**Background**
Small contractors clean culverts, tunnels and settling tanks that can't be drained, and today they send divers. They need a tracked underwater dredging robot: a tethered crawler that loosens sludge with a screw at its front and pumps it ashore. We build to order for single customers, about 30 a year, and each asks for small changes. We are a sheet-metal and welding shop with a machine room. Our largest lathe swings 500 mm, and no machine here takes a whole welded frame.

**Goals**
- Scrape a strip at least as wide as its own tracks, to within 100 mm of a side wall.
- Pass solids up to 15 mm and keep larger ones out.
- Reach 25 m of pump head at best.
- Travel at 15 m/min.
- Carry the head 150 mm clear of the floor, and dig 40 mm below it.
- Sell for about 38,000 euros, with a works cost under 22,000.

**Constraints**
- Fresh or waste water, up to 3 m deep (IP68).
- Passes an opening 900 mm wide and 950 mm high.
- Mass 380 kg, for the customers' hoists. Two slings, 30 degrees off upright, may carry it all.
- The customers' shore station gives 70 L/min of oil at 160 bar through 50 m of hose, with G3/4 ends at the robot, and 24 V with a data pair. The operator has a radio transmitter ashore.
- The discharge line is G3, with a cam coupling to the shore hose.
- The oil lines and the shore's discharge hose may each pull with 2 kN. The oil lines may leave to either side.
- Site water for washing: 10 bar, 50 L/min at most.

## Design

**Sharing out 70 litres a minute**

The station gives 70 L/min at 160 bar, which is 18.7 kW, and the slurry pump wants most of it. With the pump ashore, air pressure could push slurry up 10 m at most, so the pump has to go down with the robot.

A 25 cm³ gear motor at 2,200 r/min takes 55 L/min, or about 58 with leakage. A 160 cm³ orbital motor turns the screw at 60 r/min for 10. That leaves 2 L/min for the tracks, enough to creep at 3 m/min. I estimate 32 bar of loss in the lines. The pump motor then makes 25 × 128 / 20π = 51 N·m, of which I count on 45.

The impeller is 164 mm across. With everything else stopped, a flow valve for 66 L/min would let it turn at 2,500 r/min, and its rim would run at 21.5 m/s. Then u²/g is 47 m, and about half of that becomes head: 23.5 m, short of 25. So the pump's flow valve passes all 70 L/min, for 2,650 r/min and half of 53 m, which is 26.5. While dredging at 2,200 r/min the head falls to 18 m.

If the valves stayed ashore, pump, screw, tracks and lift would need ten hoses besides the pump motor's drain. With the valves on board the umbilical is a pressure hose, a return, a thin case drain and one cable. That calls for a dry hull.

**A dry hull on a wet frame**

Hull and undercarriage could be one weldment, but we can't machine one that large. I make them separately and join them with eight M12 bolts from below. The bolts stand in 18 mm holes, so two weldments may miss each other by 3 mm. They end in blind bosses welded into the floor, so none of the eight pierces the hull.

The hull is 4 mm stainless 304, cut and bent. 316 costs more, and fresh or ordinary waste water doesn't ask for it. The lid is 5 mm. At 3 m the water presses with 0.03 MPa on an opening 424 wide, and as a supported plate the lid sees 0.487 × 0.03 × (424/5)² = 105 MPa. Inside are a milled aluminium manifold, five proportional valves, a sealed control box and a float switch that reports a leak.

Each track is a bought rubber belt, 150 wide, with a bought planetary drive inside the loop. The drive's face lies at 312 from the middle and the belt's edge at 325, so the drives add no width. One turn of the twelve-tooth sprocket moves 12 × 72 = 864 mm, so 17.5 r/min gives 15.1 m/min. The rated 450 N·m pulls 450/0.1375 = 3.3 kN a side. Both together exceed the robot's weight, so grip sets the pull, not torque.

The idler is sprung and gives 20 mm when a stone gets into the belt. Bronze nuts with tommy-bar holes set the tension through a window in the frame.

**The head**

The hood is 684 wide inside and its blade 680, against 650 over the tracks, so the robot drives on scraped floor. Two opposed screws bring sludge to a grate in the middle. One long screw would deliver at an end, where the duct would meet a track. The grate's windows are 15 by 15, since a long flat stone would slip through plain slots. Behind the grate and its ribs the narrowest way is 18, between the impeller's rim and the cutwater.

A motor on the screw's own axis would stand out to 501 from the middle, 161 beyond the blade, and break the wall limit. I put it above the hood with a 1:1 chain, whose case ends at 401. At the relief setting 300 N·m pulls the 12B chain with 300/0.0458 = 6.6 kN. At the screw's rim it is 2.9 kN, so the flights are 6 mm plate with both ends welded to something solid.

The pump could stand on the hull, fed by a flexible suction hose. With its motor it is 333 high and the lid lies at 664, so it would reach 997 and miss the opening. It sits behind the hood instead, on a short welded duct. It rises with the head, so on the slurry's side only the discharge has to flex.

The volute is a sand casting, since no bent sheet gives that spiral with thick walls. A G3 thread in its offset outlet would need a lathe with over 600 of swing, so the riser is bolted on with an O-ring. Impeller and wear plate are hardened 42CrMo4 and can be changed. Behind the impeller come a silicon carbide face seal, an oil chamber and a lip seal, before any bearing.

Two 40/25 cylinders lift the head from ears on the hull. Raising it pulls on the rod side: 766 mm² × 16 MPa = 12.3 kN each. On the shortest lever, 222 mm at full height, both make 5.5 kN·m, and I count on 4.3. The head and its sludge, 134 kg, need 0.87 kN·m even if it all hung at the screw, 0.66 m out. The rest is for breaking out of packed silt.

**Hoses that pull**

The umbilical's pull must not reach the hull's fittings. The oil hoses are clamped to an arm at the rear that swings 85 degrees each way. At the clamps' height 2 kN bends the arm's 30 mm pin with 2,000 × 121 = 242 N·m, or 92 MPa.

The discharge hose runs from the head back over the lid, and its span changes as the head moves. With both ends fixed it would need a longer loop. I let its rear neck slide 75 mm in a bronze bush. The bracket is 8 mm thick and 116 wide, and takes the shore hose's drag 71.5 above the middle of its foot: 143 N·m, 116 MPa. That is with the head up, when the neck's shoulder meets its stop. At full dip the neck stands up to 75 forward of it and the hose has only 25 of slack, so the drag goes on to the head's elbow and riser.

The oil hoses to the moving head leave the front wall in loose loops. Site water feeds six nozzles over the tracks and seven jets ahead of the hood. Thirteen holes of 1.5 mm take about 40 L/min at 10 bar.

**Thirty a year**

At this number sheet, laser and press brake carry nearly everything, and a customer's change is a new cutting file. I pay for patterns only on the volute, bearing housing, impeller and idler. Drives, tracks, cylinders, valves and bearings are bought. Holes that must line up across a weldment, such as the head's pivot, are reamed in line after welding.

The welded frames come first, then idlers, rollers and drives. The hull is bolted on from below and fitted out through its hatch. The head is built up on its own, pinned on and joined to the cylinders. The tracks are levered on, the lid closes, and lamps, wash pipes, arm and outer hoses follow. In service the pump's bearings, seal and impeller lift out as one cartridge, and seven screws free the blade.

**Check against the brief**

- Opening 900 × 950: met. Width is 805 over the jet hose's elbow and the wash fittings. Height is 829 with the transmitter on the lid, and 819 at the discharge elbow with the head fully up.
- Scraped width: met, 680 against 650.
- Wall distance: met, 88 on the chain side, at the jet hose's elbow.
- Solids: met, as a 15 mm sieve sizes them. Cross bars 6 wide, left standing in the hood's sheet, cut the five slots into 40 windows of 15 by 15 mm; a thin stone can still come through end on. The windows leave 90 cm² of inlet, where plain slots would give 123; whether sludge flows freely through that is to be tested.
- 25 m of head: to be tested. I estimate 26.5 m with 70 L/min, and only with the pump working alone.
- 15 m/min: met, 15.1. At 2 L/min for 3 m/min that takes 10 L/min, and the two track valves pass 14.
- Head clearance and digging: met, about 180 up at the duct's lowest corner and 49 down at the blade.
- 3 m of water: lid stress is fine, 105 MPa against 304's yield of 210; the floor's bending between its bolts is to be tested, and tightness on each hull.
- Hose pulls of 2 kN: the arm pin holds a level pull at 92 MPa, and the bracket holds at 116 with the head up, both against 210. Not shown are a sloping pull, which also bends the pin over the 390 mm to the last clamp, and the discharge hose's pull with the head down. Both must be worked out before release, and pin, elbow or riser made stronger if they fall short; the clamps' grip and the arm's shelf on the hull's rear wall are to be tested.
- Shore lines: met, with G3/4 oil ends, 24 V and a data pair to the control box, a cam coupling on the G3 discharge, and an arm that swings to either side. At the full 8 A, 50 m of cable with 2.5 mm² cores would lose 5.6 V, too much for 24 V coils. Cores of 6 mm² lose 2.3 V, so the cable is 12 mm thick and enters hull and control box by M20 glands; the valves' full opening is to be tested.
- Oil supply: met by the shares above; the line loss is to be tested. Wash water: met, 40 L/min.
- Mass 380 kg: missed. I estimate 434, of which 252 is frame, tracks, hull and valves. That overloads the customers' hoists, so 54 kg must come off frame, hull and head; where is to be worked out. Until then every trial lift needs a larger hoist.
- Slings: to be tested with a trial lift. At 434 kg each of two eyes carries 2.5 kN, which would bend a 10 mm foot to about 135 MPa at the bolt holes. Against 304's yield of 210 that would leave 1.6, and lifting asks for 2. So the eyes are bent from 12 mm plate and held by M8 bolts 30 long: 135/1.2² = 94 MPa, which leaves 2.2.
- Cost: not costed. Plain 304 sheet, few patterns and bought drives serve it, but parts and hours must be added up against the 22,000 euros before release.

There are three weak spots. Under water the hull's buoyancy takes weight off the tracks, so how much hose the robot can tow needs a trial. The screw ends 47 short of the blade on each side, where sludge moves inward only as more is pushed in. The volute itself isn't hardened and will wear; its 10 mm wall is the allowance.

Still to be drawn into the model:
- Before release: the lighter frame, hull and head.

design.py (build123d, millimetres) builds the pieces and their assembly, and ends with product, the parts list, where each made piece names the folder of its shop programs. Its other words: bodies: what moves as one, the first standing still; joins: how the copies of a body hold; joints: a tree, each at 0 in the pose drawn; stops: copies that meet at the end of a range; loops: pins that close a linkage; couples: gears, screws, belts and cables; springs: their two ends; cables: drawn only; order: each copy with the way it comes from, and how far; show: about six seconds of the product at work; digs: goes into the ground; yearly: how many are made in a year; spec: the ratings, loads, sizes and flows of such a product; drives: what moves each axis; tools: tool points with their payload. Part 1 of 5:

FILE: design.py
"""Tracked underwater dredging robot: two rubber tracks, a sealed stainless body, and a lifting auger head with its slurry pump."""
import functools
import itertools
import math

from build123d import *

# x points forward and y to the left; the origin lies on the floor under the sprockets' axis.

# ---- Tracks
TRACK_Y, TRACK_W, TRACK_LINKS = 250, 150, 37
CARCASS_T, LUG_H, CORD_DEPTH = 22, 18, 12.5  # the cords lie this far outside the running face
GUIDE_IN, GUIDE_OUT, GUIDE_H = 13, 27, 20  # guide lugs
TREAD_RIB, TREAD_RIB_YS = (14, 5, 6), (42, 54, 66)
RUN_Z = CARCASS_T + LUG_H  # running face of the lower run
SPROCKET_R, SPROCKET_TIP, SPROCKET_TEETH, SPROCKET_T = 125, 146, 12, 20
SPROCKET_HOLE, SPROCKET_HOLE_PCD = 18, 218  # one under each tooth
SPROCKET_PCD, HUB_PILOT, HUB_D, HUB_FACE_Y = 170, 140, 135, 312
SPROCKET_Z = RUN_Z + SPROCKET_R
IDLER_X, IDLER_R, IDLER_RIM_W, IDLER_W = 920, 112, 22, 64
IDLER_Z = RUN_Z + IDLER_R
ROLLER_XS, ROLLER_R, ROLLER_W, ROLLER_TREADS, ROLLER_WAIST = (270, 465, 660), 48, 96, 88, 50
ROLLER_Z = RUN_Z + ROLLER_R
AXLE_D, AXLE_COLLAR, ROLLER_THREAD, CHEEK_BORE = 20, 25, (12, 24), 20.02
WHEEL_BEARING_D, WHEEL_BEARING_W, SEAL_W = 42, 12, 7  # bearing 6004 behind a lip seal
SHAFT_FIT, SEAT_FIT, WHEEL_FIT = 0.01, 0.01, 0.02  # interference of a bearing on its shaft (k5), in a housing (K7) and in a wheel (N7)
AXLE_PLAY, WHEEL_FLOAT = 0.01, 0.2  # the standing inner rings slide on their axle (g6), and stay this far off its collar
WHEEL_SEAT, SLEEVE_BORE = WHEEL_BEARING_W + SEAL_W + 1, AXLE_D + 0.08

# ---- Track frames
BEAM_X0, BEAM_X1, BEAM_Z0, BEAM_Z1, BEAM_W, BEAM_T = 160, 985, 65, 240, 112, 4
BEAM_NOSE = (62, 44)  # chamfer of the lower front corner
BEAM_BROW = (26, 25)  # chamfer of the upper one, which the track clears as the idler recoils
BEAM_IN = BEAM_W - 2 * BEAM_T
BEAM_END_Z0 = BEAM_Z0 + GUIDE_H + 10  # the guide lugs pass under the rear end plate even when a stone lifts the lower run against the walls
WINDOW_X, WINDOW_Z, WINDOW = 512, 183, (88, 44)
IDLER_SLOT = (190, 62)
TENSION_Z, BULKHEAD_X, BULKHEAD_T, BULKHEAD_Z0 = 172, 490, 12, 142
ROD_X0, ROD_L, SEAT_X, SEAT_FLANGE, SEAT_THREAD, RECOIL = 445, 340, 560, 10, 30, 20
CAPSTAN_D, CAPSTAN_T, CAPSTAN_COUNT, TOMMY_HOLE = 60, 16, 12, (8.2, 10)
SPRING_OD, SPRING_WIRE, SPRING_COILS, SPRING_L, SPRING_FREE = 64, 12, 9, 175, 203  # preload 4.7 kN, 8 kN at the stop
YOKE_X = SEAT_X + SEAT_FLANGE + SPRING_L
YOKE_H, YOKE_IN, CHEEK_T, YOKE_BACK_T = 92, 86, 8, 10
SLIDE_X, SLIDE_END, SLIDE_T, SLIDE_PLAY = 716, 950, 6, 1
SLIDE_ROOT, SLIDE_TIP, SLIDE_TAPER_X, SLIDE_CROTCH = 26, 12, 800, 770  # the slides lie flat, and stiffen the walls against the idler's side load
WEB_X, WEB_T, WEB_Z0, WEB_HOLE = 697, 6, 128, 72  # ties both walls to the front cross member

# ---- Chassis
CHASSIS_Y, CHASSIS_T, CHASSIS_Z0, CHASSIS_R = 144, 8, 120, 112
DRIVE_PILOT, DRIVE_PCD = 140, 166  # travel drive's flange
COLLAR_D, COLLAR_WALL, COLLAR_L = 220, 4, 32
TUBE_XS, TUBE_Z, TUBE = (330, 700), 185, (80, 60, 3)
BEARER_XS, BEARER, BODY_BOLT_Y = (81, 315, 549, 783), (40, 12), 110  # the last lies under the front wall, which brings the cylinders' force down to it
BEARER_HOLE, BODY_WASHER = 18, (13, 35, 5)  # 3 of play all round the M12 bolts, for the scatter of two weldments
BEARER_WAIST = (22, 170)
CROSS_PLATE, CROSS_Z, CROSS_BOLTS = (290, 78, 6), 160, (224, 40)
LUG, LUG_Y = (75, 76, 10), 132.5

# ---- Body
BODY_X0, BODY_X1, BODY_Y, FLOOR_Z, WALL = -127, 803, 310, 385, 4
SHOULDER_Z, END_FOLD_Z = 545, 540
RIM_X0, RIM_X1, RIM_Y, RIM_Z, RIM_T, RIM_W = -10, 700, 247, 645, 12, 35
BACKING_T, BACKING_INSET = 3, (7, 3)  # from the rim's outer and inner edge
LID_X = (RIM_X0 + RIM_X1) / 2
GASKET_T, GASKET_SQUEEZE, LID_T = 3, 0.5, 5
LID_Z = RIM_Z + RIM_T + GASKET_T - GASKET_SQUEEZE
LID_TOP = LID_Z + LID_T
LID_EDGE, LID_PITCH, LID_END_PITCH, GASKET_STOP_D = 20, 77.5, 70, 15
EYE_AT, EYE_TURN, EYE_W, EYE_H, EYE_T, EYE_HOLE, EYE_FOOT = (316, 231.73), 30, 66, 64, 12, 25, 64
EYE_BOLTS = (34, 36)  # apart, and inward from the upright's outer face
EYE_HOLE_Z = 42
RIB = (30, 6, 146)  # inside the end walls, behind the cylinder ears and the shelf
FLOOR_PORT_X, FLOOR_PORT_YS = 200, (-108, -60, 60, 108)
HULL_BOSS, HULL_SPIGOT, HULL_THREAD = (28, 19), (20, 3.5), (12, 15.5, 19)  # blind, so that no bolt passes through the hull
AUGER_PORT_UP, AUGER_PORT_YS, PUMP_PORT_UP, PUMP_PORT_YS = 46, (-15, 45), 36, (172, 112)  # up the slope from the fold
PUMP_BEND, PUMP_BEND_TURN = (45, 18, 44), -40  # the inner pump hose starts outward, for a wide loop: its end's angle, rise and leg, and its turn in the port
LIFT_PORT_ZS, FRONT_GLAND = (464, 420), (190, 515)
FRONT_DRAIN, REAR_DRAIN_Y, BILGE_X = (-55, 515), 135, -60  # the pump motor's case drain, and the hull's drain plug
REAR_PORT_UP, REAR_PORT_YS, REAR_GLAND_Y, REAR_LAMP_GLAND, VENT_AT = 72, (-50, 80), 15, (-60, 500), (7, 490)
RAIL_D, RAIL_WALL, RAIL_Y, RAIL_X0, RAIL_L, RAIL_Z, RAIL_RISE, RAIL_FALL = 26.9, 2, 329.45, -148, 892, 563, 106, 2.2
RAIL_SOCKET, RAIL_STOP = 32, 19  # from an elbow's corner to its mouth, and to the pipe's end
PAD, RAIL_PAD_XS = (30, 40, 6), (60, 350, 640)
WASH_D, WASH_WALL, WASH_Y, WASH_Z, WASH_X0, WASH_L = 21.3, 2, 338, 458, 32, 682
NOZZLE_XS, NOZZLE_L, CLAMP_XS, CLAMP, CLAMP_BOLTS = (82, 402, 673), 52, (113, 617), (30, 50, 18), 33  # clamps DIN 3015-1, group 3
NOZZLE_AIM = 35  # each jet leans inward, passes 10 clear of the hull's edge and strikes the tread near its middle
PIPE_END_L, PIPE_END_THREAD, COUPLING_AT, COUPLING_WAY = 22, 14.5, (-345, -200, 455), (-10, 6, 0)
LAMP_D, LAMP_BODY_D, LAMP_BOSS, STIRRUP_L, STIRRUP_W, STIRRUP_T = 135, 90, 100, 76, 25, 4
FRONT_LAMP, REAR_LAMP = (260, 46), (-165, 42)
BRACKET_X, BRACKET_Y, BRACKET_W, BRACKET_T, BRACKET_FOOT, OUTLET_Z = -64, -1.5 * LID_END_PITCH, 116, 8, 90, 740
NECK_D, NECK_PLAY, GUIDE, HOSE_SLIDE = 88, 0.4, (96, 104, 26), (-15, 60)  # the discharge hose's rear end slides this far back and forward in the bracket
SADDLE, SADDLE_CREST, SADDLE_BOLT_X, SADDLE_SLEEVE = (45, 136, 8), (22, 22, 10), 12, (12, 1.5)  # under that hose, on the lid's front edge; its crest's width, height and radius
G3, G34, G12, G38, G14 = 87.9, 26.44, 20.96, 16.66, 13.16  # major diameters of the pipe threads
PIPE_PITCH = {G3: 2.309, G34: 1.814, G12: 1.814, G38: 1.337, G14: 1.337}
TRANSMITTER_AT = (420, 5)

# ---- Valve block and control box
BOSS_D, BOSS_H, BOSS_THREAD = 25, 20, 14
BOSS_TOP = FLOOR_Z + WALL + BOSS_H
MANIFOLD_X, MANIFOLD, MANIFOLD_BOLTS, MANIFOLD_SINK, STATION_PITCH = 445, (290, 90, 105), (266, 68), 7, 50
VALVE_BOLTS = [(s * x, y) for x, y in ((15.5, -21.5), (16.25, 19)) for s in (-1, 1)]  # ISO 4401-03 face
VALVE_PORTS, VALVE_PORT_D, VALVE_H, SANDWICH_H = (10.4, 8.75), 7.5, 42, 40  # on that face P lies toward +x, T toward -x, A toward -y and B toward +y
VALVE_PIN_AT, VALVE_PIN_HOLE = (16.25, 11.5), (4, 4)  # its hole G, on the side of P
SERVICE_DEPTH, GALLERY_D = 20, 18
GALLERIES = ((-14, 42), (14, 70))  # pressure and return: y, and depth under the valves
CAVITY_SPOT, CAVITY_THREAD, CAVITY_NECK, CAVITY_BORE = (49, 2), (33, 19), (31, 39), (29, 50)  # two-port cavity ISO 7789, M33 x 2: diameters, and depths from its spot face
CAVITY_HOUSING, CAVITY_ANGLES = (35.4, 3.1), (15, 20)  # its O-ring housing; the slopes of this and of the lead-in for the nose's seal
CARTRIDGE_RING_Z, NOSE_RING_Z, NOSE_GROOVE, PUMP_WAY_D = -1.5, -45.5, (25.9, 2.8), 16
BOX_AT, BOX, BOX_WALL, BOX_FLOOR, BOX_CORNER = (114, 98), (124, 174, 50), 10, 10, 10
BOX_BOLT_Y, BOX_GLAND_Z, COIL_GLAND_PITCH, SUPPLY_GLAND_YS = 45, 30, 20, (-50, -26, -4, 16, 36)
BOX_LID_T, BOX_GASKET_T, BOX_SQUEEZE = 3, 2, 0.3
BOARD, BOARD_R, BOARD_HOLES, STANDOFF_H, TERMINAL_SETBACK = (98, 146, 1.6), 5, (88, 136), 12, 16
PROBE_AT = (85, -160)

# ---- Umbilical arm
ARM_X, SHELF_Y, SHELF_T, SHELF_L, SHELF_HIGH = -245, 135, 10, 198, (90, 50)
BOSS_OD, ARM_BOSS_L, ARM_BUSH, ARM_PIN_D = 55, 50, (30, 38, 20, 46, 4), 30
ARM_Z = FLOOR_Z + SHELF_T + ARM_BUSH[4]
ARM_W, ARM_T, ARM_L, ARM_TAIL, ARM_SWING = 100, 5, 550, 90, 85
ARM_CRANK, ARM_RISE, ARM_TOP, ARM_TIE = (45, 125), 81, 173, (95, 155)
TIE_SLEEVE, WELD_NUT_T = (14, 2), 6.5
FLARE_X, FLARE = 475, 12  # the tips bend outward from here, by this angle
ARM_PAD = (76, 10)  # carries the pin
STOP_D, STOP_H, STOP_BACK = 16, 14, 78
COVER_X0, COVER_L, COVER_H, COVER_T, COVER_Z, COVER_BOLT_XS, COVER_BOLT_DOWN = 245, 210, 52, 4, 182, (280, 420), 36
TWIN_XS, TWIN, TWIN_CENTRES, TWIN_BASE_T, TWIN_COVER_T, UMBILICAL_D = (310, 350, 390), (30, 80, 20), 45, 5, 7, 30  # twin clamps DIN 3015-3
TWIN_Z = ARM_RISE + ARM_T + TWIN_BASE_T + TWIN[2]
HOSE_CLAMP_XS, HOSE_CLAMP, HOSE_CLAMP_BOLTS, HOSE_CLAMP_BASE_T, WASH_HOSE_D = (290, 450), (30, 42, 16.5), 26, 8, 18  # DIN 3015-1, group 2, under the arm; they take the wash hose's pull
HOSE_CLAMP_Z = ARM_RISE - HOSE_CLAMP_BASE_T - HOSE_CLAMP[2]
ARM_LINES = ((TWIN_CENTRES / 2, TWIN_Z), (-TWIN_CENTRES / 2, TWIN_Z), (0, TWIN_Z + 42), (-TWIN_CENTRES / 2, TWIN_Z + 42))  # y and z of pressure hose, return hose, cable and drain hose

# ---- Head: its sizes are measured from the lift pivot, with the head level
PIVOT, HEAD_TILT = (622, 336), 8
LIFT_ARM_Y, LIFT_ARM_T, LIFT_ARM_R, PIN_D = 131, 10, 32, 20
PIVOT_TUBE, PIVOT_PLAY, PIVOT_THREAD = (48.3, 2), 0.1, (10, 21)
AUGER, AUGER_D, AUGER_PITCH, FLIGHT_T, FLIGHT_Y, FLIGHT_START = (635, -181), 210, 150, 6, 62, -50
FLIGHT_SECTIONS, FLIGHT_ARC = 3, 180  # on each side
CORE_D, CORE_WALL, CORE_L, AUGER_HUB_L, STUB_D, CROSS_BOLT_Y = 70, 4, 596, 60, 30, 270
PADDLE, END_TOOTH = (134, 70, 10), (40, 12, 8)  # they hold the flights' inner and outer ends; the tooth's root, tip and thickness
HOOD_R, HOOD_T, HOOD_Y, END_T, HOOD_LIP = 126, 4, 342, 8, 688  # rolled about the auger's axis: the gap is 17 all round, and wedges no stone
HOOD_WRAP, HOOD_HEEL = 172, 90  # angle of the roll, and the straight after it
BLADE_W, BLADE_T, BLADE_BEVEL, BLADE_LAND, BLADE_REACH = 70, 6, 30, 2, 114  # its edge lies this far along the heel
BLADE_BOLT_AT, BLADE_BOLT_PITCH, BLADE_BOLT_COUNT = 68, 102, 7
GRATE_SLOT, GRATE_PITCH, GRATE_SLOTS, GRATE_FROM, GRATE_TO = 15, 22, 5, 146, 222
GRATE_ROWS, GRATE_ARC = 8, 2 * math.degrees(math.asin(GRATE_SLOT / 2 / (HOOD_R - HOOD_T)))  # cross bars cut each slot into windows as long as they are wide
GRATE_RIB = (20, 5)  # behind each bar
UNIT_BOLTS, UNIT_WINDOW, UNIT_GRUB_Z = 83, 84, 35.5  # UCF206
PILOT_UNIT, PILOT_UNIT_PCD, UNIT_PILOT, BEARING_BOSS = (125, 9.5, 23), 100, (80, 8), (118, 10)  # UCFC206 on the drive side: flange and height, spigot; the boss that it sits in
DUCT_Y, DUCT_T, DUCT_BACK, DUCT_FRONT, DUCT_SOLE = 58, 4, 365, 466, 60
DECK_Z, DECK_T, DECK_X0, DECK_X1 = -43, 8, 312, 520
DECK_DRAIN, DECK_DRAINS = 40, (150, 204)  # mud leaves the deck's corners by these
CYLINDER_Y, CYLINDER_TOP, CYLINDER_FOOT, CYLINDER_CLOSED, STROKE = 243, (914, 486), (546, -53), 260, 90
EAR_T, EAR_GAP, EAR_R, EAR_Z, BANJO_TURNS = 8, 27, 24, (422, 534), (30, 10)
EAR_DIMPLES, DIMPLE_D = ((831, 516), (831, 444), (868, 510), (868, 485), (868, 460)), 7
CHAIN_PITCH, CHAIN_LINKS, CHAIN_TEETH, CHAIN_LEAN, CHAIN_Y = 19.05, 44, 15, 101, 381  # 12B-1
CHAIN_RUN = (CHAIN_LINKS - CHAIN_TEETH) / 2
CHAIN_C = CHAIN_RUN * CHAIN_PITCH - 0.5  # short by what lets the chain sag
CASE_END, CASE_SIDE, CASE_R, CASE_T, CASE_DEEP = 69, 65, 27, 3, 42  # from the sprockets' axes to the outside, and its corner
CASE_FLANGE, CASE_FLANGE_T, CASE_GASKET_T, CASE_SQUEEZE, CASE_PITCH = 14, 4, 2, 0.3, (90, 60)
MOTOR_PLATE, MOTOR_PLATE_BOLTS, TAKE_UP, PLATE_GROOVE = (144, 124, 12), (104, 96), (-2, 8), (60, 3, 1.5)
STUB_SEAL_D, FILLER_AT = 47, 170
SAE_A_PILOT, SAE_A_BOLTS = 82.55, 106.4
JET, JET_Y0, JET_L, JET_BLOCK_YS, JET_BLOCK = (708, -23), -300, 640, (-215, 322), (74, 25, 55)

# ---- Pump: its heights are measured from the volute's middle
PUMP_X, PUMP_FACE, CHAMBER_H, VOLUTE_WALL, WEAR_T = 415, 48, 27, 10, 8
WEAR_PLAY = 0.4  # on the wear plate's spigot, for its growth in hardening
PUMP_Z = DECK_Z + DECK_T + WEAR_T + PUMP_FACE
SPIRAL_R, SPIRAL_STEP = 130, 20
CUTWATER_R, CUTWATER_NOSE, CUTWATER_AT = 100, 9, -45  # 21 clear of the vanes, so that what the grate passes isn't nipped
RISER_AT, BOWL_D, OUTLET_TOP, RISER_SEAT, RISER_BORE = (94, -125), 104, 88, 84, 72
RISER_BOLTS, RISER_EAR_R, RISER_FLANGE_T = 132, 12, 8  # a flange in place of the pipe thread, which no lathe here can swing
VOLUTE_LUGS = ((186, 20), (168, 100), (138, 235))  # radius and angle of the lugs that hold it on the mill
OPENING_D, PUMP_PCD, PUMP_FLANGE_D, EYE_D = 168, 188, 208, 84
IMPELLER_D, IMPELLER_VANES, VANE_T, SHROUD_T, VANE_GAP, IMPELLER_BORE, IMPELLER_KEYWAY = 164, 5, 8, 10, 2, 20.03, 12.8
HOUSING_D, HOUSING_FOOT, HOUSING_FLANGE, HOUSING_TOP = 128, 40, 14, 125
HOUSING_BAND = (88, 92)  # the groove round its barrel
SEAL_PLATE_D, SEAL_PLATE_PCD, SEAL_Z, SEAL_L, SEAL_SEAT = 132, 112, 58, 21, (40, 8)  # the seal's faces meet at SEAL_Z
SEAL_BELL, SEAL_HAT_D, SEAL_LEDGE = (84, 52), 64, (32, 3)
OIL_D, OIL_TOP, LIP_SEAL = 92, 70, (28, 47)  # oil chamber behind the face seal
LOWER_BEARING, LOWER_BEARING_Z, UPPER_BEARING, UPPER_BEARING_Z = (30, 72, 19), 80, (45, 75, 16), 118  # 6306 and 6009
ADAPTER_D, ADAPTER_T, ADAPTER_PCD, ADAPTER_PILOT = 150, 20, 110, 90
SPIGOT_RING_Z, SPIGOT_GROOVE, HOUSING_RING_SEAT, MOTOR_RING_SEAT = 44, (163.4, 4), (95.4, 1.5), (88.2, 1.5)  # O-rings, squeezed by a quarter
SEAL_RING_Z, SEAL_GROOVE_D = 53, 87.4
SHAFT_TOP, MOTOR_SHAFT_D, SOCKET_DEPTH, RUN_OUT = 134, 20, 34, (8, 105)
ELBOW_Z, ELBOW_REACH, UNION_L = 312, 72, 138

PITCH = {3: 0.5, 4: 0.7, 5: 0.8, 6: 1, 8: 1.25, 10: 1.5, 12: 1.75, 16: 2, 20: 2.5, 33: 2, **PIPE_PITCH}
CLEAR = {3: 3.4, 4: 4.5, 5: 5.5, 6: 6.6, 8: 9, 10: 11, 12: 13.5, 16: 16.5, 20: 21}
SINK_D, CROSS_HOLE, JET_BORE, PIN_HOLE = 18.2, 12.2, 22, 20.25  # countersink of an M8 screw; holes for the cross bolts, the jet bar and the cylinder pins
JET_D = 1.5  # the thirteen jets take 40 L/min at 10 bar
EDGE_BREAK = 0.4  # ground on the open edges of sheets that are too large to tumble
BEND_R = {3: 4, 4: 5, 5: 6.5, 8: 12, 10: 15, 12: 15}  # inside radius by thickness
CUT, UP = Mode.SUBTRACT, (Align.CENTER, Align.CENTER, Align.MIN)
X, Y, Z = Vector(1, 0, 0), Vector(0, 1, 0), Vector(0, 0, 1)
SIDES = (-1, 1)  # right, left


# ---------------------------------------------------------------- Features

def frame(origin, z, x=None):
    """A place whose z points the given way."""
    return Plane(origin, x or (Y if abs(Vector(z).X) > 0.5 else X), z).location


def polar(r, angle, centre=(0, 0)):
    return centre[0] + r * math.cos(math.radians(angle)), centre[1] + r * math.sin(math.radians(angle))


def circle_of(pcd, count, start=0):
    return [polar(pcd / 2, start + 360 * k / count) for k in range(count)]


def corners_of(a, b):
    return [(i * a / 2, k * b / 2) for i in SIDES for k in SIDES]


def tangent(point, centre, r, side):
    """Where a line from the point touches the circle; side 1 is anticlockwise from the point."""
    dx, dy = point[0] - centre[0], point[1] - centre[1]
    return polar(r, math.degrees(math.atan2(dy, dx) + side * math.acos(r / math.hypot(dx, dy))), centre)


def disc(d, z0, z1, mode=Mode.ADD):
    with Locations((0, 0, z0)):
        Cylinder(d / 2, z1 - z0, align=UP, mode=mode)


def turned(*steps, edge=0.5, lead=0):
    """A round body of steps (diameter, from, to), with both end edges chamfered; lead chamfers the shoulders too."""
    (d0, z0, _), (d1, _, z1) = steps[0], steps[-1]
    side = []
    for (below, _, z), (above, _, _) in zip(steps, steps[1:]):
        a, b = below / 2, above / 2
        c = lead if abs(b - a) > 1.5 * lead else abs(b - a)
        side += dict.fromkeys([(a, z), (b - c, z), (b, z + c)] if b > a else [(a, z - c), (a - c, z), (b, z)])
    with BuildPart() as body:
        with BuildSketch(Plane.XZ):
            Polygon((0, z0), (d0 / 2 - edge, z0), (d0 / 2, z0 + edge), *side, (d1 / 2, z1 - edge), (d1 / 2 - edge, z1), (0, z1), align=None)
        revolve(axis=Axis.Z)
    add(body.part)


def lead_in(d, z, way, size=0.5, angle=45):
    """Chamfers the mouth of a bore in the face at z, which looks the given way."""
    deep = size / math.tan(math.radians(angle))
    with Locations(frame((0, 0, z - way * deep), Z * way)):
        Cone(d / 2, d / 2 + size, deep, align=UP, mode=CUT)


@functools.cache
def hexagon(across, z0, z1):
    with BuildPart() as body:
        with BuildSketch(Plane.XZ):
            Polygon((0, z0), (0.47 * across, z0), (0.6 * across, z0 + 0.07 * across), (0.6 * across, z1 - 0.07 * across), (0.47 * across, z1), (0, z1), align=None)
        revolve(axis=Axis.Z)
        with BuildSketch(Plane.XY.offset(z0)):
            RegularPolygon(across / 2, 6, major_radius=False)
        extrude(amount=z1 - z0, mode=Mode.INTERSECT)
    return body.part


def key_socket(across, z0, z1):
    with BuildPart() as key:
        with BuildSketch(Plane.XY.offset(z0)):
            RegularPolygon(across / 2, 6, major_radius=False)
        extrude(amount=z1 - z0)
    add(key.part, mode=CUT)


def core_size(d, pitch=None):
    core = d - (pitch or PITCH[d])
    return round(core * 4) / 4 if core > 13 else round(core * 20) / 20


def drilled(d, depth):
    """A blind hole with the drill's point, down from z = 0."""
    disc(d, -depth, 0, CUT)
    with Locations(frame((0, 0, -depth), -Z)):
        Cone(d / 2, 0, 0.3 * d, align=UP, mode=CUT)


def tapped(d, depth):
    """A blind thread, down from z = 0; the drill goes two pitches deeper."""
    disc(d, -depth, 0, CUT)
    drilled(core_size(d), depth + 2 * PITCH[d])


def folded(path, t, radius=None):
    """Section of a bent sheet that lies to the left of the path."""
    near = [Vector(p) for p in path]
    lefts = [Z.cross(b - a).normalized() for a, b in zip(near, near[1:])]
    far = [p + (a + b) * (t / (1 + a.dot(b))) for p, a, b in zip(near, lefts[:1] + lefts, lefts + lefts[-1:])]
    r = radius or BEND_R[t]
    with BuildSketch() as section:
        Polygon(*map(tuple, near + far[::-1]), align=None)
        for p, q, a, b in zip(near[1:], far[1:], lefts, lefts[1:]):
            outside, inside = (p, q) if a.cross(b).Z > 0 else (q, p)
            fillet(section.vertices().sort_by_distance(outside)[0], r + t)
            fillet(section.vertices().sort_by_distance(inside)[0], r)
    return section.sketch


def cut_edges(faces):
    """The outline of these faces of a sheet, without the lines where they run into each other."""
    edges = [edge for face in faces for edge in face.outer_wire().edges()]
    return [edge for edge in edges if edges.count(edge) == 1]


def rim_edges(sheet):
    """The outlines of both sides of a sheet, followed from its two largest faces over its bends."""
    faces = sheet.faces().sort_by(SortBy.AREA)
    sides = list(faces[-2:])
    for side in sides:
        for edge in side.outer_wire().edges():
            sides += [face for face in faces if face not in sides and edge in face.edges() and face.normal_at(edge @ 0.5).dot(side.normal_at(edge @ 0.5)) > 0.99]
    return cut_edges(sides)


def end_edges(sheet):
    """The free ends of a sheet that is welded in between two side plates."""
    return ShapeList(rim_edges(sheet)).filter_by(Axis.Y)


def broken(blank, edges=rim_edges):
    with BuildPart() as sheet:
        add(blank)
        chamfer(edges(sheet.part), EDGE_BREAK)
    return sheet.part


def holes(d, places):
    with Locations(*places):
        Circle(d / 2, mode=CUT)


def ring(bore, outside, z0, z1):
    with BuildPart() as part:
        disc(outside, z0, z1)
        disc(bore, z0, z1, CUT)
    return part.part


# ---------------------------------------------------------------- Undercarriage

BROW = [(BEAM_X1, BEAM_Z1 - BEAM_BROW[1]), (BEAM_X1 - BEAM_BROW[0], BEAM_Z1 - 10)]


def side_guard():
    half = BEAM_W / 2
    with BuildPart() as guard:
        extrude(Plane.YZ.offset(BEAM_X0) * folded([(half, BEAM_Z1), (-half, BEAM_Z1), (-half, BEAM_Z0)], BEAM_T), BEAM_X1 - BEAM_X0, dir=X)
        with BuildSketch(Plane.XZ):
            Polygon((BEAM_X1 - BEAM_NOSE[0], BEAM_Z0), (BEAM_X1, BEAM_Z0), (BEAM_X1, BEAM_Z0 + BEAM_NOSE[1]), align=None)
            with Locations((WINDOW_X, WINDOW_Z)):  # reaches the tensioner's nuts
                RectangleRounded(*WINDOW, 8)
            with Locations(*[(x, ROLLER_Z) for x in ROLLER_XS]):
                Circle(CLEAR[12] / 2)
        extrude(amount=half, mode=CUT)
        with BuildSketch(Plane.XY.offset(BEAM_Z1)):
            with Locations((BEAM_X1, 0)):
                RectangleRounded(2 * IDLER_SLOT[0], IDLER_SLOT[1], 10)
        extrude(amount=-BEAM_T, mode=CUT)
        with BuildSketch(Plane.XZ):
            Polygon(*BROW, (BROW[1][0], BEAM_Z1), (BEAM_X1, BEAM_Z1), align=None)
        extrude(amount=half, both=True, mode=CUT)
    return guard.part


def guard_edges(guard):
    """Its outline, and the window's."""
    windows = [wall.inner_wires().sort_by(SortBy.LENGTH)[-1] for wall in guard.faces().filter_by(Plane.XZ) if wall.inner_wires()]
    return rim_edges(guard) + [edge for window in windows for edge in window.edges()]


def make_right_side_guard():
    return broken(side_guard(), guard_edges)


def make_left_side_guard():
    return mirror(make_right_side_guard(), Plane.XZ)


def make_track_beam():
    """Inner wall of a track frame."""
    top = BEAM_Z1 - BEAM_T
    with BuildPart() as beam:
        with BuildSketch(Plane.XZ):
            Polygon((BEAM_X0, BEAM_Z0), (BEAM_X1 - BEAM_NOSE[0], BEAM_Z0), (BEAM_X1, BEAM_Z0 + BEAM_NOSE[1]), *BROW, (BROW[1][0], top), (BEAM_X0, top), align=None)
            with Locations(*[(x, TENSION_Z) for x in (226, 430, 580)]):  # mud leaves by these windows
                RectangleRounded(84, 80, 15, mode=CUT)
            holes(CLEAR[12], [(x, ROLLER_Z) for x in ROLLER_XS])
        extrude(amount=BEAM_T / 2, both=True)
    return beam.part


def beam_web(z0, t, hole=None):
    with BuildPart() as web:
        with BuildSketch(Plane.YZ) as blank:
            with Locations((0, z0)):
                Rectangle(BEAM_IN, BEAM_Z1 - BEAM_T - z0, align=(Align.CENTER, Align.MIN))
            fillet(blank.vertices().group_by(Axis.Y)[-1], BEND_R[BEAM_T] + 0.5)
            if hole:
                holes(hole, [(0, TENSION_Z)])
        extrude(amount=t)
    return web.part


def make_beam_end():
    return beam_web(BEAM_END_Z0, BEAM_T)


def make_tensioner_bulkhead():
    """A nut on each side of it sets the track's tension."""
    return beam_web(BULKHEAD_Z0, BULKHEAD_T, CLEAR[20])


def make_frame_web():
    """The recoil spring passes through it, and the idler can be drawn back 42 before its yoke meets it."""
    return beam_web(WEB_Z0, WEB_T, WEB_HOLE)


def slide_leg(x0):
    """Outline of a slide along the left wall."""
    wall = BEAM_IN / 2
    return [(x0, wall - SLIDE_ROOT), (SLIDE_TAPER_X, wall - SLIDE_ROOT), (SLIDE_END, wall - SLIDE_TIP), (SLIDE_END, wall), (x0, wall)]


def make_slide_bar():
    """Over the yoke, on each wall."""
    with BuildPart() as bar:
        with BuildSketch():
            Polygon(*slide_leg(WEB_X + WEB_T), align=None)
        extrude(amount=SLIDE_T / 2, both=True)
    return bar.part


def make_slide_fork():
    """Under the yoke; it closes the frame's section between the last roller and the idler."""
    with BuildPart() as fork:
        with BuildSketch() as blank:
            Polygon(*slide_leg(SLIDE_X), align=None)
            mirror(about=Plane.XZ)
            with Locations((SLIDE_X, 0)):
                Rectangle(SLIDE_CROTCH - SLIDE_X, BEAM_IN, align=(Align.MIN, Align.CENTER))
            fillet(blank.vertices().filter_by_position(Axis.X, SLIDE_CROTCH - 1, SLIDE_CROTCH + 1).sort_by_distance((SLIDE_CROTCH, 0, 0))[:2], 15)
        extrude(amount=SLIDE_T / 2, both=True)
    return fork.part


def chassis_blank():
    top, axis, heel = FLOOR_Z - BEARER[1], (0, SPROCKET_Z), (190, CHASSIS_Z0)
    with BuildPart() as plate:
        with BuildSketch(Plane.XZ):
            Polygon(tangent(heel, axis, CHASSIS_R, -1), heel, (750, CHASSIS_Z0), (BODY_X1, top), (50, top), (0, SPROCKET_Z + CHASSIS_R - 10), align=None)
            with Locations(axis):
                Circle(CHASSIS_R)
            with Locations((0, CROSS_Z)):  # seat of the cross plate's lug
                Rectangle(CHASSIS_R + 2, LUG[1], align=(Align.MAX, Align.CENTER))
            with Locations(axis):
                Circle(DRIVE_PILOT / 2 + 0.2, mode=CUT)
                holes(CLEAR[12], circle_of(DRIVE_PCD, 8, 22.5))
            holes(PIN_D, [PIVOT])
            with Locations(*[(x, TUBE_Z) for x in TUBE_XS]):
                RectangleRounded(TUBE[0] + 0.2, TUBE[1] + 0.2, 2 * TUBE[2], mode=CUT)
            for x, z, length, height in ((490, 246, 180, 180), (240, 292, 234, 86), (712, 284, 90, 80)):  # lightening windows
                with Locations((x, z)):
                    RectangleRounded(length, height, 30, mode=CUT)
        extrude(amount=CHASSIS_T / 2, both=True)
    return plate.part


def make_chassis_plate():
    return broken(chassis_blank())


def make_cross_member():
    with BuildPart() as tube:
        with BuildSketch(Plane.XZ):
            RectangleRounded(TUBE[0], TUBE[1], 2 * TUBE[2])
            RectangleRounded(TUBE[0] - 2 * TUBE[2], TUBE[1] - 2 * TUBE[2], TUBE[2], mode=CUT)
        extrude(amount=TRACK_Y - BEAM_W / 2, both=True)
    return tube.part


def make_body_bearer():
    with BuildPart() as bar:
        with BuildSketch():
            Rectangle(BEARER[0], 2 * (CHASSIS_Y + CHASSIS_T))
            with Locations(*[(s * BEARER[0], 0) for s in SIDES]):  # waisted between the bolts, where it carries little
                RectangleRounded(2 * BEARER[0] - BEARER_WAIST[0], BEARER_WAIST[1], 9, mode=CUT)
            holes(BEARER_HOLE, [(0, s * BODY_BOLT_Y) for s in SIDES])
        extrude(amount=BEARER[1])
    return bar.part


def make_drive_collar():
    return ring(COLLAR_D - 2 * COLLAR_WALL, COLLAR_D, 0, COLLAR_L)


def make_cross_plate_lug():
    with BuildPart() as lug:
        with BuildSketch():
            RectangleRounded(LUG[0], LUG[1], 4)
            holes(10, [(CROSS_BOLTS[0] / 2 - LUG_Y, s * CROSS_BOLTS[1] / 2) for s in SIDES])
        extrude(amount=LUG[2])
    return lug.part


def make_cross_plate():
    with BuildPart() as plate:
        with BuildSketch():
            RectangleRounded(*CROSS_PLATE[:2], 3)
            holes(CLEAR[10], corners_of(*CROSS_BOLTS))
        extrude(amount=CROSS_PLATE[2])
    return plate.part


def make_sprocket():
    root, tip = 15, 7  # half widths of a tooth
    with BuildPart() as sprocket:
        with BuildSketch() as blank:
            Circle(SPROCKET_R)
            with PolarLocations(0, SPROCKET_TEETH):
                Polygon((SPROCKET_R - 3, -root), (SPROCKET_TIP, -tip), (SPROCKET_TIP, tip), (SPROCKET_R - 3, root), align=None)
            fillet([v for v in blank.vertices() if math.hypot(v.X, v.Y) > SPROCKET_TIP], 4)
            fillet([v for v in blank.vertices() if abs(math.hypot(v.X, v.Y) - SPROCKET_R) < 0.01], 8)
            Circle(HUB_PILOT / 2 + 0.1, mode=CUT)
            holes(CLEAR[10], circle_of(SPROCKET_PCD, 8, 22.5))
            holes(SPROCKET_HOLE, circle_of(SPROCKET_HOLE_PCD, SPROCKET_TEETH))
        extrude(amount=SPROCKET_T)
    return sprocket.part


def bearing_seats(width):
    """Through bore with a seat for bearing and seal at each end."""
    disc(WHEEL_BEARING_D - 4, -width / 2, width / 2, CUT)
    for way in SIDES:
        disc(WHEEL_BEARING_D - WHEEL_FIT, *sorted((way * (width / 2 - WHEEL_SEAT), way * width / 2)), CUT)
        lead_in(WHEEL_BEARING_D - WHEEL_FIT, way * width / 2, way, 0.8)


def make_bottom_roller():
    """Its treads run on each side of the guide lugs, and stand 8 off the walls, so that mud falls clear."""
    hub, waist, tread, half = ROLLER_WAIST / 2, GUIDE_OUT + 3, ROLLER_TREADS / 2, ROLLER_W / 2
    upper = [(hub, waist), (ROLLER_R, waist), (ROLLER_R, tread - 1), (ROLLER_R - 1, tread), (hub + 1, tread), (hub + 1, half - 0.5), (hub + 0.5, half), (0, half)]
    with BuildPart() as roller:
        with BuildSketch(Plane.XZ):
            Polygon(*[(r, -z) for r, z in upper[::-1]], *upper, align=None)
        revolve(axis=Axis.Z)
        bearing_seats(ROLLER_W)
    return roller.part


def idler_casting(stock=0):
    """Rim, web and hub with their draft; stock lies on the faces that are turned."""
    r, rim, hub, web = IDLER_R + stock, IDLER_RIM_W / 2, IDLER_W / 2 + stock, 5
    upper = [(30, hub), (32, web), (IDLER_R - 16, web), (IDLER_R - 14, rim), (r, rim)]
    with BuildPart() as wheel:
        with BuildSketch(Plane.XZ) as half:
            Polygon((0, hub), *upper, (r + 0.2 * stock, 0), *[(a, -b) for a, b in upper[::-1]], (0, -hub), align=None)
            fillet([v for v in half.vertices() if abs(abs(v.Y) - web) < 0.01], 4)
        revolve(axis=Axis.Z)
        for way in SIDES:
            with BuildSketch():
                with PolarLocations(64, 6):
                    Circle(17)
            extrude(amount=way * rim, taper=-3, mode=CUT)
    return wheel.part


def make_idler():
    with BuildPart() as idler:
        add(idler_casting())
        bearing_seats(IDLER_W)
    return idler.part


def make_roller_axle():
    half, collar = BEAM_IN / 2, ROLLER_W / 2 - WHEEL_SEAT - WHEEL_FLOAT
    with BuildPart() as shaft:
        turned((AXLE_D - AXLE_PLAY, -half, -collar), (AXLE_COLLAR, -collar, collar), (AXLE_D - AXLE_PLAY, collar, half), edge=0.8)
        with Locations(*[frame((0, 0, way * half), Z * way) for way in SIDES]):
            tapped(*ROLLER_THREAD)
    return shaft.part


def make_idler_axle():
    """Passes through both cheeks, whose bores take the idler's load; the track frame's walls close over its ends"""
    half = YOKE_IN / 2 + CHEEK_T
    with BuildPart() as shaft:
        turned((AXLE_D - AXLE_PLAY, -half, half), edge=1.5)
    return shaft.part


def make_idler_spacer():
    """Stands between the inner rings; its belly keeps it in line in the wheel's bore until the axle is in."""
    half = IDLER_W / 2 - WHEEL_SEAT - WHEEL_FLOAT
    with BuildPart() as spacer:
        turned((AXLE_COLLAR, -half, 4 - half), (WHEEL_BEARING_D - 6, 4 - half, half - 4), (AXLE_COLLAR, half - 4, half))
        disc(SLEEVE_BORE, -half, half, CUT)
    return spacer.part


def axle_sleeve(length, wheel):
    """Locates the inner ring; the lip seal runs on it, with its lip to the water and grease behind it."""
    long = (length - wheel) / 2 + WHEEL_SEAT - WHEEL_BEARING_W - 0.1
    with BuildPart() as sleeve:
        turned((AXLE_COLLAR, 0, long))
        disc(SLEEVE_BORE, 0, long, CUT)
    return sleeve.part


def make_roller_sleeve():
    return axle_sleeve(BEAM_IN, ROLLER_W)


def make_idler_sleeve():
    return axle_sleeve(YOKE_IN, IDLER_W)


def make_yoke_cheek():
    reach = IDLER_X - YOKE_X
    with BuildPart() as cheek:
        with BuildSketch() as blank:
            with Locations((-reach, 0)):
                Rectangle(reach + 30, YOKE_H, align=(Align.MIN, Align.CENTER))
            fillet(blank.vertices().group_by(Axis.X)[-1], 10)
            with Locations((-reach / 2, 0)):
                SlotOverall(reach - 56, YOKE_H - 44, mode=CUT)
            Circle(CHEEK_BORE / 2, mode=CUT)
        extrude(amount=CHEEK_T / 2, both=True)
    return cheek.part


def make_yoke_back():
    with BuildPart() as back:
        with BuildSketch(Plane.YZ):
            Rectangle(YOKE_IN, YOKE_H - 4)
            with Locations((0, TENSION_Z - IDLER_Z)):
                Circle(SPRING_OD / 2 + 2)
            holes(CLEAR[20], [(0, TENSION_Z - IDLER_Z)])
        extrude(amount=YOKE_BACK_T)
    return back.part


def make_spring_seat():
    """Screwed on the rod, it carries the recoil spring; the end of its sleeve stops the yoke."""
    length = SEAT_FLANGE + SPRING_L - RECOIL
    with BuildPart() as seat:
        turned((SPRING_OD, 0, SEAT_FLANGE), (SPRING_OD - 2 * SPRING_WIRE - 3, SEAT_FLANGE, length), edge=1)
        disc(20, 0, length, CUT)
        disc(25, SEAT_THREAD, length, CUT)
    return seat.part


TOMMY_HOLES = [frame((x, y, CAPSTAN_T / 2), (x, y, 0), Z) for x, y in circle_of(CAPSTAN_D, CAPSTAN_COUNT)]


def make_capstan_nut():
    """M20. An 8 mm tommy bar swings 34 degrees in the guard's window, and the holes lie 30 apart."""
    with BuildPart() as nut:
        turned((CAPSTAN_D, 0, CAPSTAN_T), edge=1)
        disc(20, 0, CAPSTAN_T, CUT)
        with Locations(*TOMMY_HOLES):
            drilled(*TOMMY_HOLE)
    return nut.part


def make_recoil_spring():
    return ring(SPRING_OD - 2 * SPRING_WIRE, SPRING_OD, 0, SPRING_L)


def track_outline(depth):
    """The loop round sprocket and idler, this far outside the running face."""
    slope, idler = 2 * math.degrees(math.atan2(SPROCKET_R - IDLER_R, IDLER_X)), (IDLER_X, IDLER_Z - SPROCKET_Z)
    rear = [polar(SPROCKET_R + depth, a) for a in (90 - slope, 180, 270)]
    front = [polar(IDLER_R + depth, a, idler) for a in (270, 0, 90 - slope)]
    return Wire([Edge.make_three_point_arc(*rear), Edge.make_line(rear[-1], front[0]), Edge.make_three_point_arc(*front), Edge.make_line(front[-1], rear[0])])


def track_links(shift):
    """A place on the running face for each link: x along the track, y outward, z across."""
    cords = track_outline(CORD_DEPTH)
    start = cords.param_at_point(polar(SPROCKET_R + CORD_DEPTH, 180))
    steps = [(start + (k + shift) / TRACK_LINKS) % 1 for k in range(TRACK_LINKS)]
    return [Plane(cords @ s, -(cords % s), Z).location * Pos(0, -CORD_DEPTH) for s in steps]


def make_track():
    half, top = TRACK_W / 2, CARCASS_T + LUG_H
    with BuildPart() as lug:  # forked toward the middle, sloping to the edge
        with BuildSketch(Plane.XZ.offset(-CARCASS_T + 6)):
            Polygon((-25, 15), (-10, 15), (-7, 29), (7, 29), (10, 15), (25, 15), (24, 36), (18, 48), (17, half - 1), (-17, half - 1), (-18, 48), (-24, 36), align=None)
        extrude(amount=-LUG_H - 6, taper=6)
        with BuildSketch(Plane.YZ):
            Polygon((top, 50), (top, half), (CARCASS_T + 5, half), align=None)
        extrude(amount=30, both=True, mode=CUT)
    with BuildPart() as guide:
        with BuildSketch(Plane.XY.offset(GUIDE_IN)):
            Polygon((-15, 4), (-6, -GUIDE_H), (6, -GUIDE_H), (15, 4), align=None)
        extrude(amount=GUIDE_OUT - GUIDE_IN)
    with BuildPart() as track:
        extrude(Face(track_outline(CARCASS_T), [track_outline(0)]), half, both=True)
        extrude(Face(track_outline(CARCASS_T + 7), [track_outline(CARCASS_T)]), 9, both=True)  # centre rib over the cores
        with Locations(*track_links(0)):  # holes for the sprocket's teeth
            Box(38, 2 * top, 2 * GUIDE_IN - 2, mode=CUT)
            with Locations(*[(0, CARCASS_T, s * z) for s in SIDES for z in TREAD_RIB_YS]):  # fine ribs between the lugs
                Box(*TREAD_RIB)
        with Locations(*track_links(0.5)):
            add([lug.part, guide.part, mirror(lug.part, Plane.XY, mode=Mode.PRIVATE), mirror(guide.part, Plane.XY, mode=Mode.PRIVATE)])
        with Locations((IDLER_X / 2, -SPROCKET_Z)):  # the floor flattens the lugs that roll onto it
            Box(2 * IDLER_X, 20, 2 * TRACK_W, align=(Align.CENTER, Align.MAX, Align.CENTER), mode=CUT)
    return track.part


DRIVE_PORTS = [frame((62, 0, y - CHASSIS_Y - CHASSIS_T), X) for y in FLOOR_PORT_YS[2:]]
DRIVE_NECK, SPROCKET_SEAT = 54, TRACK_Y - SPROCKET_T / 2 - CHASSIS_Y - CHASSIS_T


def make_travel_drive_motor():
    """Fixed part of the travel drive: orbital motor, brake, counterbalance valve and flange. z points outboard."""
    with BuildPart() as drive:
        turned((96, -134, -118), (118, -118, -CHASSIS_T), (DRIVE_PILOT, -CHASSIS_T, 0), (190, 0, 20), (150, 20, DRIVE_NECK), edge=2)
        with Locations((45, 0, -68)):
            Box(34, 44, 86)
        with Locations(*DRIVE_PORTS):
            disc(G14, -16, 0, CUT)
        with Locations(*circle_of(DRIVE_PCD, 8, 22.5)):
            disc(12, 0, 20, CUT)
        disc(90, DRIVE_NECK, DRIVE_NECK + 30)  # spindle of the taper bearings
    return drive.part


def make_travel_drive_hub():
    """Rotating case of the travel drive, with its cover, two oil plugs and two screws."""
    face = HUB_FACE_Y - CHASSIS_Y - CHASSIS_T
    with BuildPart() as hub:
        turned((156, DRIVE_NECK + 0.1, SPROCKET_SEAT - 18), (196, SPROCKET_SEAT - 18, SPROCKET_SEAT), (HUB_PILOT, SPROCKET_SEAT, SPROCKET_SEAT + 24), (HUB_D, SPROCKET_SEAT + 24, face), edge=3)
        disc(90.1, DRIVE_NECK, DRIVE_NECK + 30.1, CUT)
        add(ring(HUB_D - 17, HUB_D - 13, face - 2, face), mode=CUT)
        with Locations(*circle_of(84, 4, 10)[:2]):
            add(ring(18, 24, face - 2, face), mode=CUT)
            key_socket(7, face - 6, face + 2)
        with Locations(*circle_of(44, 3, 85)[1:]):
            add(ring(8, 10, face - 1, face), mode=CUT)
            key_socket(4, face - 3, face + 2)
        with Locations(*circle_of(SPROCKET_PCD, 8, 22.5)):
            disc(10, SPROCKET_SEAT - 18, SPROCKET_SEAT, CUT)
    return hub.part


# ---------------------------------------------------------------- Body

def slope(x0, x1):
    """The outer face of an end wall's slope: its origin on the fold, y up the slope, z outward."""
    up = Vector(x1 - x0, 0, RIM_Z - END_FOLD_Z).normalized()
    across = Y if x0 > x1 else -Y
    return Plane((x0, 0, END_FOLD_Z), across, across.cross(up))


FRONT_SLOPE, REAR_SLOPE = slope(BODY_X1, RIM_X1), slope(BODY_X0, RIM_X0)
SHOULDER_LEAN = math.atan2(BODY_Y - RIM_Y, RIM_Z - SHOULDER_Z)
FLOOR_PORTS = [frame((FLOOR_PORT_X, y, FLOOR_Z), -Z) for y in FLOOR_PORT_YS]
AUGER_PORTS, PUMP_PORTS = ([FRONT_SLOPE.location * Pos(y, up) for y in ys] for ys, up in ((AUGER_PORT_YS, AUGER_PORT_UP), (PUMP_PORT_YS, PUMP_PORT_UP)))
LIFT_PORTS = [frame((BODY_X1, 0, z), X) for z in LIFT_PORT_ZS]
REAR_PORTS = [REAR_SLOPE.location * Pos(-y, REAR_PORT_UP) for y in REAR_PORT_YS]
DRAIN_PORTS = [frame((BODY_X1, *FRONT_DRAIN), X), REAR_SLOPE.location * Pos(-REAR_DRAIN_Y, REAR_PORT_UP)]
BODY_GLAND, VENT = REAR_SLOPE.location * Pos(-REAR_GLAND_Y, REAR_PORT_UP), frame((BODY_X0, *VENT_AT), -X)
LAMP_GLANDS = [frame((BODY_X0, *REAR_LAMP_GLAND), -X), *[frame((BODY_X1, s * FRONT_GLAND[0], FRONT_GLAND[1]), X) for s in SIDES]]

BODY_BOLTS = [(x, s * BODY_BOLT_Y) for x in BEARER_XS for s in SIDES]


def inner_half_width(z):
    """Half the room between the shoulders at a height."""
    return BODY_Y - WALL / math.cos(SHOULDER_LEAN) - (z - SHOULDER_Z) * math.tan(SHOULDER_LEAN)


def shell_blank():
    """Floor, sides and shoulders in one sheet."""
    side = [(BODY_Y, FLOOR_Z), (BODY_Y, SHOULDER_Z), (RIM_Y, RIM_Z)]
    with BuildPart() as shell:
        extrude(Plane.YZ.offset(BODY_X0) * folded([(-y, z) for y, z in side[::-1]] + side, WALL), BODY_X1 - BODY_X0, dir=X)
        for s in SIDES:  # the shoulders are mitred to the end walls' slopes
            up = Vector(0, -s * math.sin(SHOULDER_LEAN), math.cos(SHOULDER_LEAN))
            length = math.hypot(BODY_Y - RIM_Y, RIM_Z - SHOULDER_Z)
            with BuildSketch(Plane((0, s * BODY_Y, SHOULDER_Z), X, X.cross(up))):
                for end, top in ((BODY_X0, RIM_X0), (BODY_X1, RIM_X1)):
                    Polygon((end, 4), (top, length), (top, length + 5), (end, length + 5), align=None)
            extrude(amount=WALL + 1, both=True, mode=CUT)
        with BuildSketch(Plane.XY.offset(FLOOR_Z)):
            for d, places in ((HULL_SPIGOT[0] + 0.3, BODY_BOLTS), (20.5, [(FLOOR_PORT_X, y) for y in FLOOR_PORT_YS]), (WASH_D - 2 * WASH_WALL, [(BILGE_X, 0)])):
                with Locations(*places):
                    Circle(d / 2)
        extrude(amount=WALL, mode=CUT)
    return shell.part


def shell_edges(shell):
    """The outer edges of floor, sides and shoulders, at both ends."""
    middle = Vector(LID_X, 0, SHOULDER_Z)
    outside = [face for face in shell.faces() if face.bounding_box().size.X > RIM_X1 - RIM_X0 + 1 and face.normal_at().dot(face.center() - middle) > 0]
    return [edge for edge in cut_edges(outside) if edge.center().Z < RIM_Z - 1]


def make_body_shell():
    return broken(shell_blank(), shell_edges)


def end_wall(x0, x1, bores):
    half, foot, plane = BODY_Y - WALL, FLOOR_Z + WALL, slope(x0, x1)
    path = [(x0, foot), (x0, END_FOLD_Z), (x1, RIM_Z)]
    length = math.hypot(x1 - x0, RIM_Z - END_FOLD_Z)
    with BuildPart() as wall:
        extrude(Plane.XZ * folded(path if x0 > x1 else path[::-1], WALL), half, both=True)
        with BuildSketch(plane):  # hips, under the shoulders
            for s in SIDES:
                Polygon((s * half, 4.2), (s * (inner_half_width(RIM_Z) - 0.3), length), (s * half, length + 5), align=None)
        extrude(amount=WALL + 1, both=True, mode=CUT)
        with BuildSketch(Plane.YZ.offset(x0)):  # clears the floor's bends
            for s in SIDES:
                Polygon((s * half, foot), (s * (half - 4), foot), (s * half, foot + 4), align=None)
        extrude(amount=WALL, both=True, mode=CUT)
        for d, places in bores:
            with Locations(*places):
                disc(d, -WALL - 1, 1, CUT)
    return wall.part


def make_front_wall():
    return end_wall(BODY_X1, RIM_X1, [(36.5, PUMP_PORTS), (30.5, AUGER_PORTS), (20.5, LIFT_PORTS + DRAIN_PORTS[:1]), (12.3, LAMP_GLANDS[1:])])


def make_rear_wall():
    return end_wall(BODY_X0, RIM_X0, [(36.5, REAR_PORTS), (20.5, [DRAIN_PORTS[1], VENT]), (20.3, [BODY_GLAND]), (12.3, LAMP_GLANDS[:1])])


# Each eye's x runs along its upright, and y points inward.
EYES = [Pos(i * EYE_AT[0], k * EYE_AT[1]) * Rot(0, 0, 90 + 90 * k - i * k * EYE_TURN) for i in SIDES for k in SIDES]
EYE_HOLES = [tuple((eye * Pos(s * EYE_BOLTS[0] / 2, EYE_BOLTS[1])).position)[:2] for eye in EYES for s in SIDES]
EDGE_HOLES = [(k * LID_PITCH, s * (RIM_Y - LID_EDGE)) for s in SIDES for k in range(-3, 4)] + [(s * (RIM_X1 - LID_X - LID_EDGE), k * LID_END_PITCH) for s in SIDES for k in range(-2, 3)]
BRACKET_HOLES = [(RIM_X0 - LID_X + LID_EDGE, BRACKET_Y + s * LID_END_PITCH / 2) for s in SIDES]
SADDLE_HOLES = [(-x, y) for x, y in BRACKET_HOLES]


def lid_plate(t, hole, opening, inset=(0, 0)):
    length = RIM_X1 - RIM_X0
    with BuildPart() as plate:
        with BuildSketch():
            RectangleRounded(length - 2 * inset[0], 2 * (RIM_Y - inset[0]), 4)
            if opening:
                with BuildSketch(mode=Mode.PRIVATE) as hatch:
                    Rectangle(length - 2 * (RIM_W - inset[1]), 2 * (RIM_Y - RIM_W + inset[1]))
                    chamfer(hatch.vertices(), 58 + inset[1])
                add(hatch.sketch, mode=CUT)
            if hole:
                holes(hole, EDGE_HOLES + EYE_HOLES)
        extrude(amount=t)
    return plate.part


def make_rim():
    return lid_plate(RIM_T, 8, True)


def make_rim_backing():
    """Welded tight under the rim along both its edges, so that no water passes the lid's bolts."""
    return lid_plate(BACKING_T, None, True, BACKING_INSET)


def make_lid_gasket():
    with BuildPart() as gasket:
        add(lid_plate(GASKET_T, CLEAR[8], True))
        with Locations(*EYE_HOLES, *BRACKET_HOLES):
            disc(GASKET_STOP_D + 0.5, 0, GASKET_T, CUT)
    return gasket.part


def make_gasket_stop():
    """Lies in the gasket, so that the bolts that carry a load are tightened on metal"""
    return ring(CLEAR[8], GASKET_STOP_D, 0, GASKET_T - GASKET_SQUEEZE)


def lid_blank():
    return lid_plate(LID_T, CLEAR[8], False)


def make_lid():
    return broken(lid_blank())


def make_wall_rib():
    with BuildPart() as rib:
        with BuildSketch(Plane.XZ):
            Polygon((0, 0), (RIB[0], 0), (RIB[0], RIB[2] - 12), (RIB[0] - 12, RIB[2]), (0, RIB[2]), align=None)
        extrude(amount=RIB[1] / 2, both=True)
    return rib.part


def make_lifting_eye():
    with BuildPart() as eye:
        extrude(Plane.YZ * folded([(0, EYE_H), (0, 0), (EYE_FOOT, 0)], EYE_T), EYE_W / 2, both=True)
        fillet(eye.edges().filter_by(Axis.Y).group_by(Axis.Z)[-1], 10)
        with Locations(frame((0, 0, EYE_HOLE_Z), Y)):
            disc(EYE_HOLE, 0, EYE_T, CUT)
        with Locations(*[(s * EYE_BOLTS[0] / 2, EYE_BOLTS[1]) for s in SIDES]):
            disc(CLEAR[8], 0, EYE_T, CUT)
    return eye.part


def make_hose_bracket():
    """Stands on the lid's rear edge, under two of its bolts, and takes the shore hose's drag."""
    hose = OUTLET_Z - LID_TOP
    with BuildPart() as bracket:
        extrude(Plane.XZ * folded([(0, hose + BRACKET_W / 2), (0, 0), (BRACKET_FOOT, 0)], BRACKET_T), BRACKET_W / 2, both=True)
        fillet(bracket.edges().filter_by(Axis.X).group_by(Axis.Z)[-1], 5)
        with Locations(frame((0, 0, hose), X)):
            disc(NECK_D + 3, 0, BRACKET_T, CUT)
        with Locations(*[(LID_X + x - BRACKET_X, y - BRACKET_Y) for x, y in BRACKET_HOLES]):
            disc(CLEAR[8], 0, BRACKET_T, CUT)
    return bracket.part


def make_guide_collar():
    """Welded on the bracket's face; the union's nut stops against its end."""
    bore, outside, long = GUIDE
    with BuildPart() as collar:
        turned((outside, 0, long))
        disc(bore, 0, long, CUT)
        lead_in(bore, long, 1, 0.8)
    return collar.part
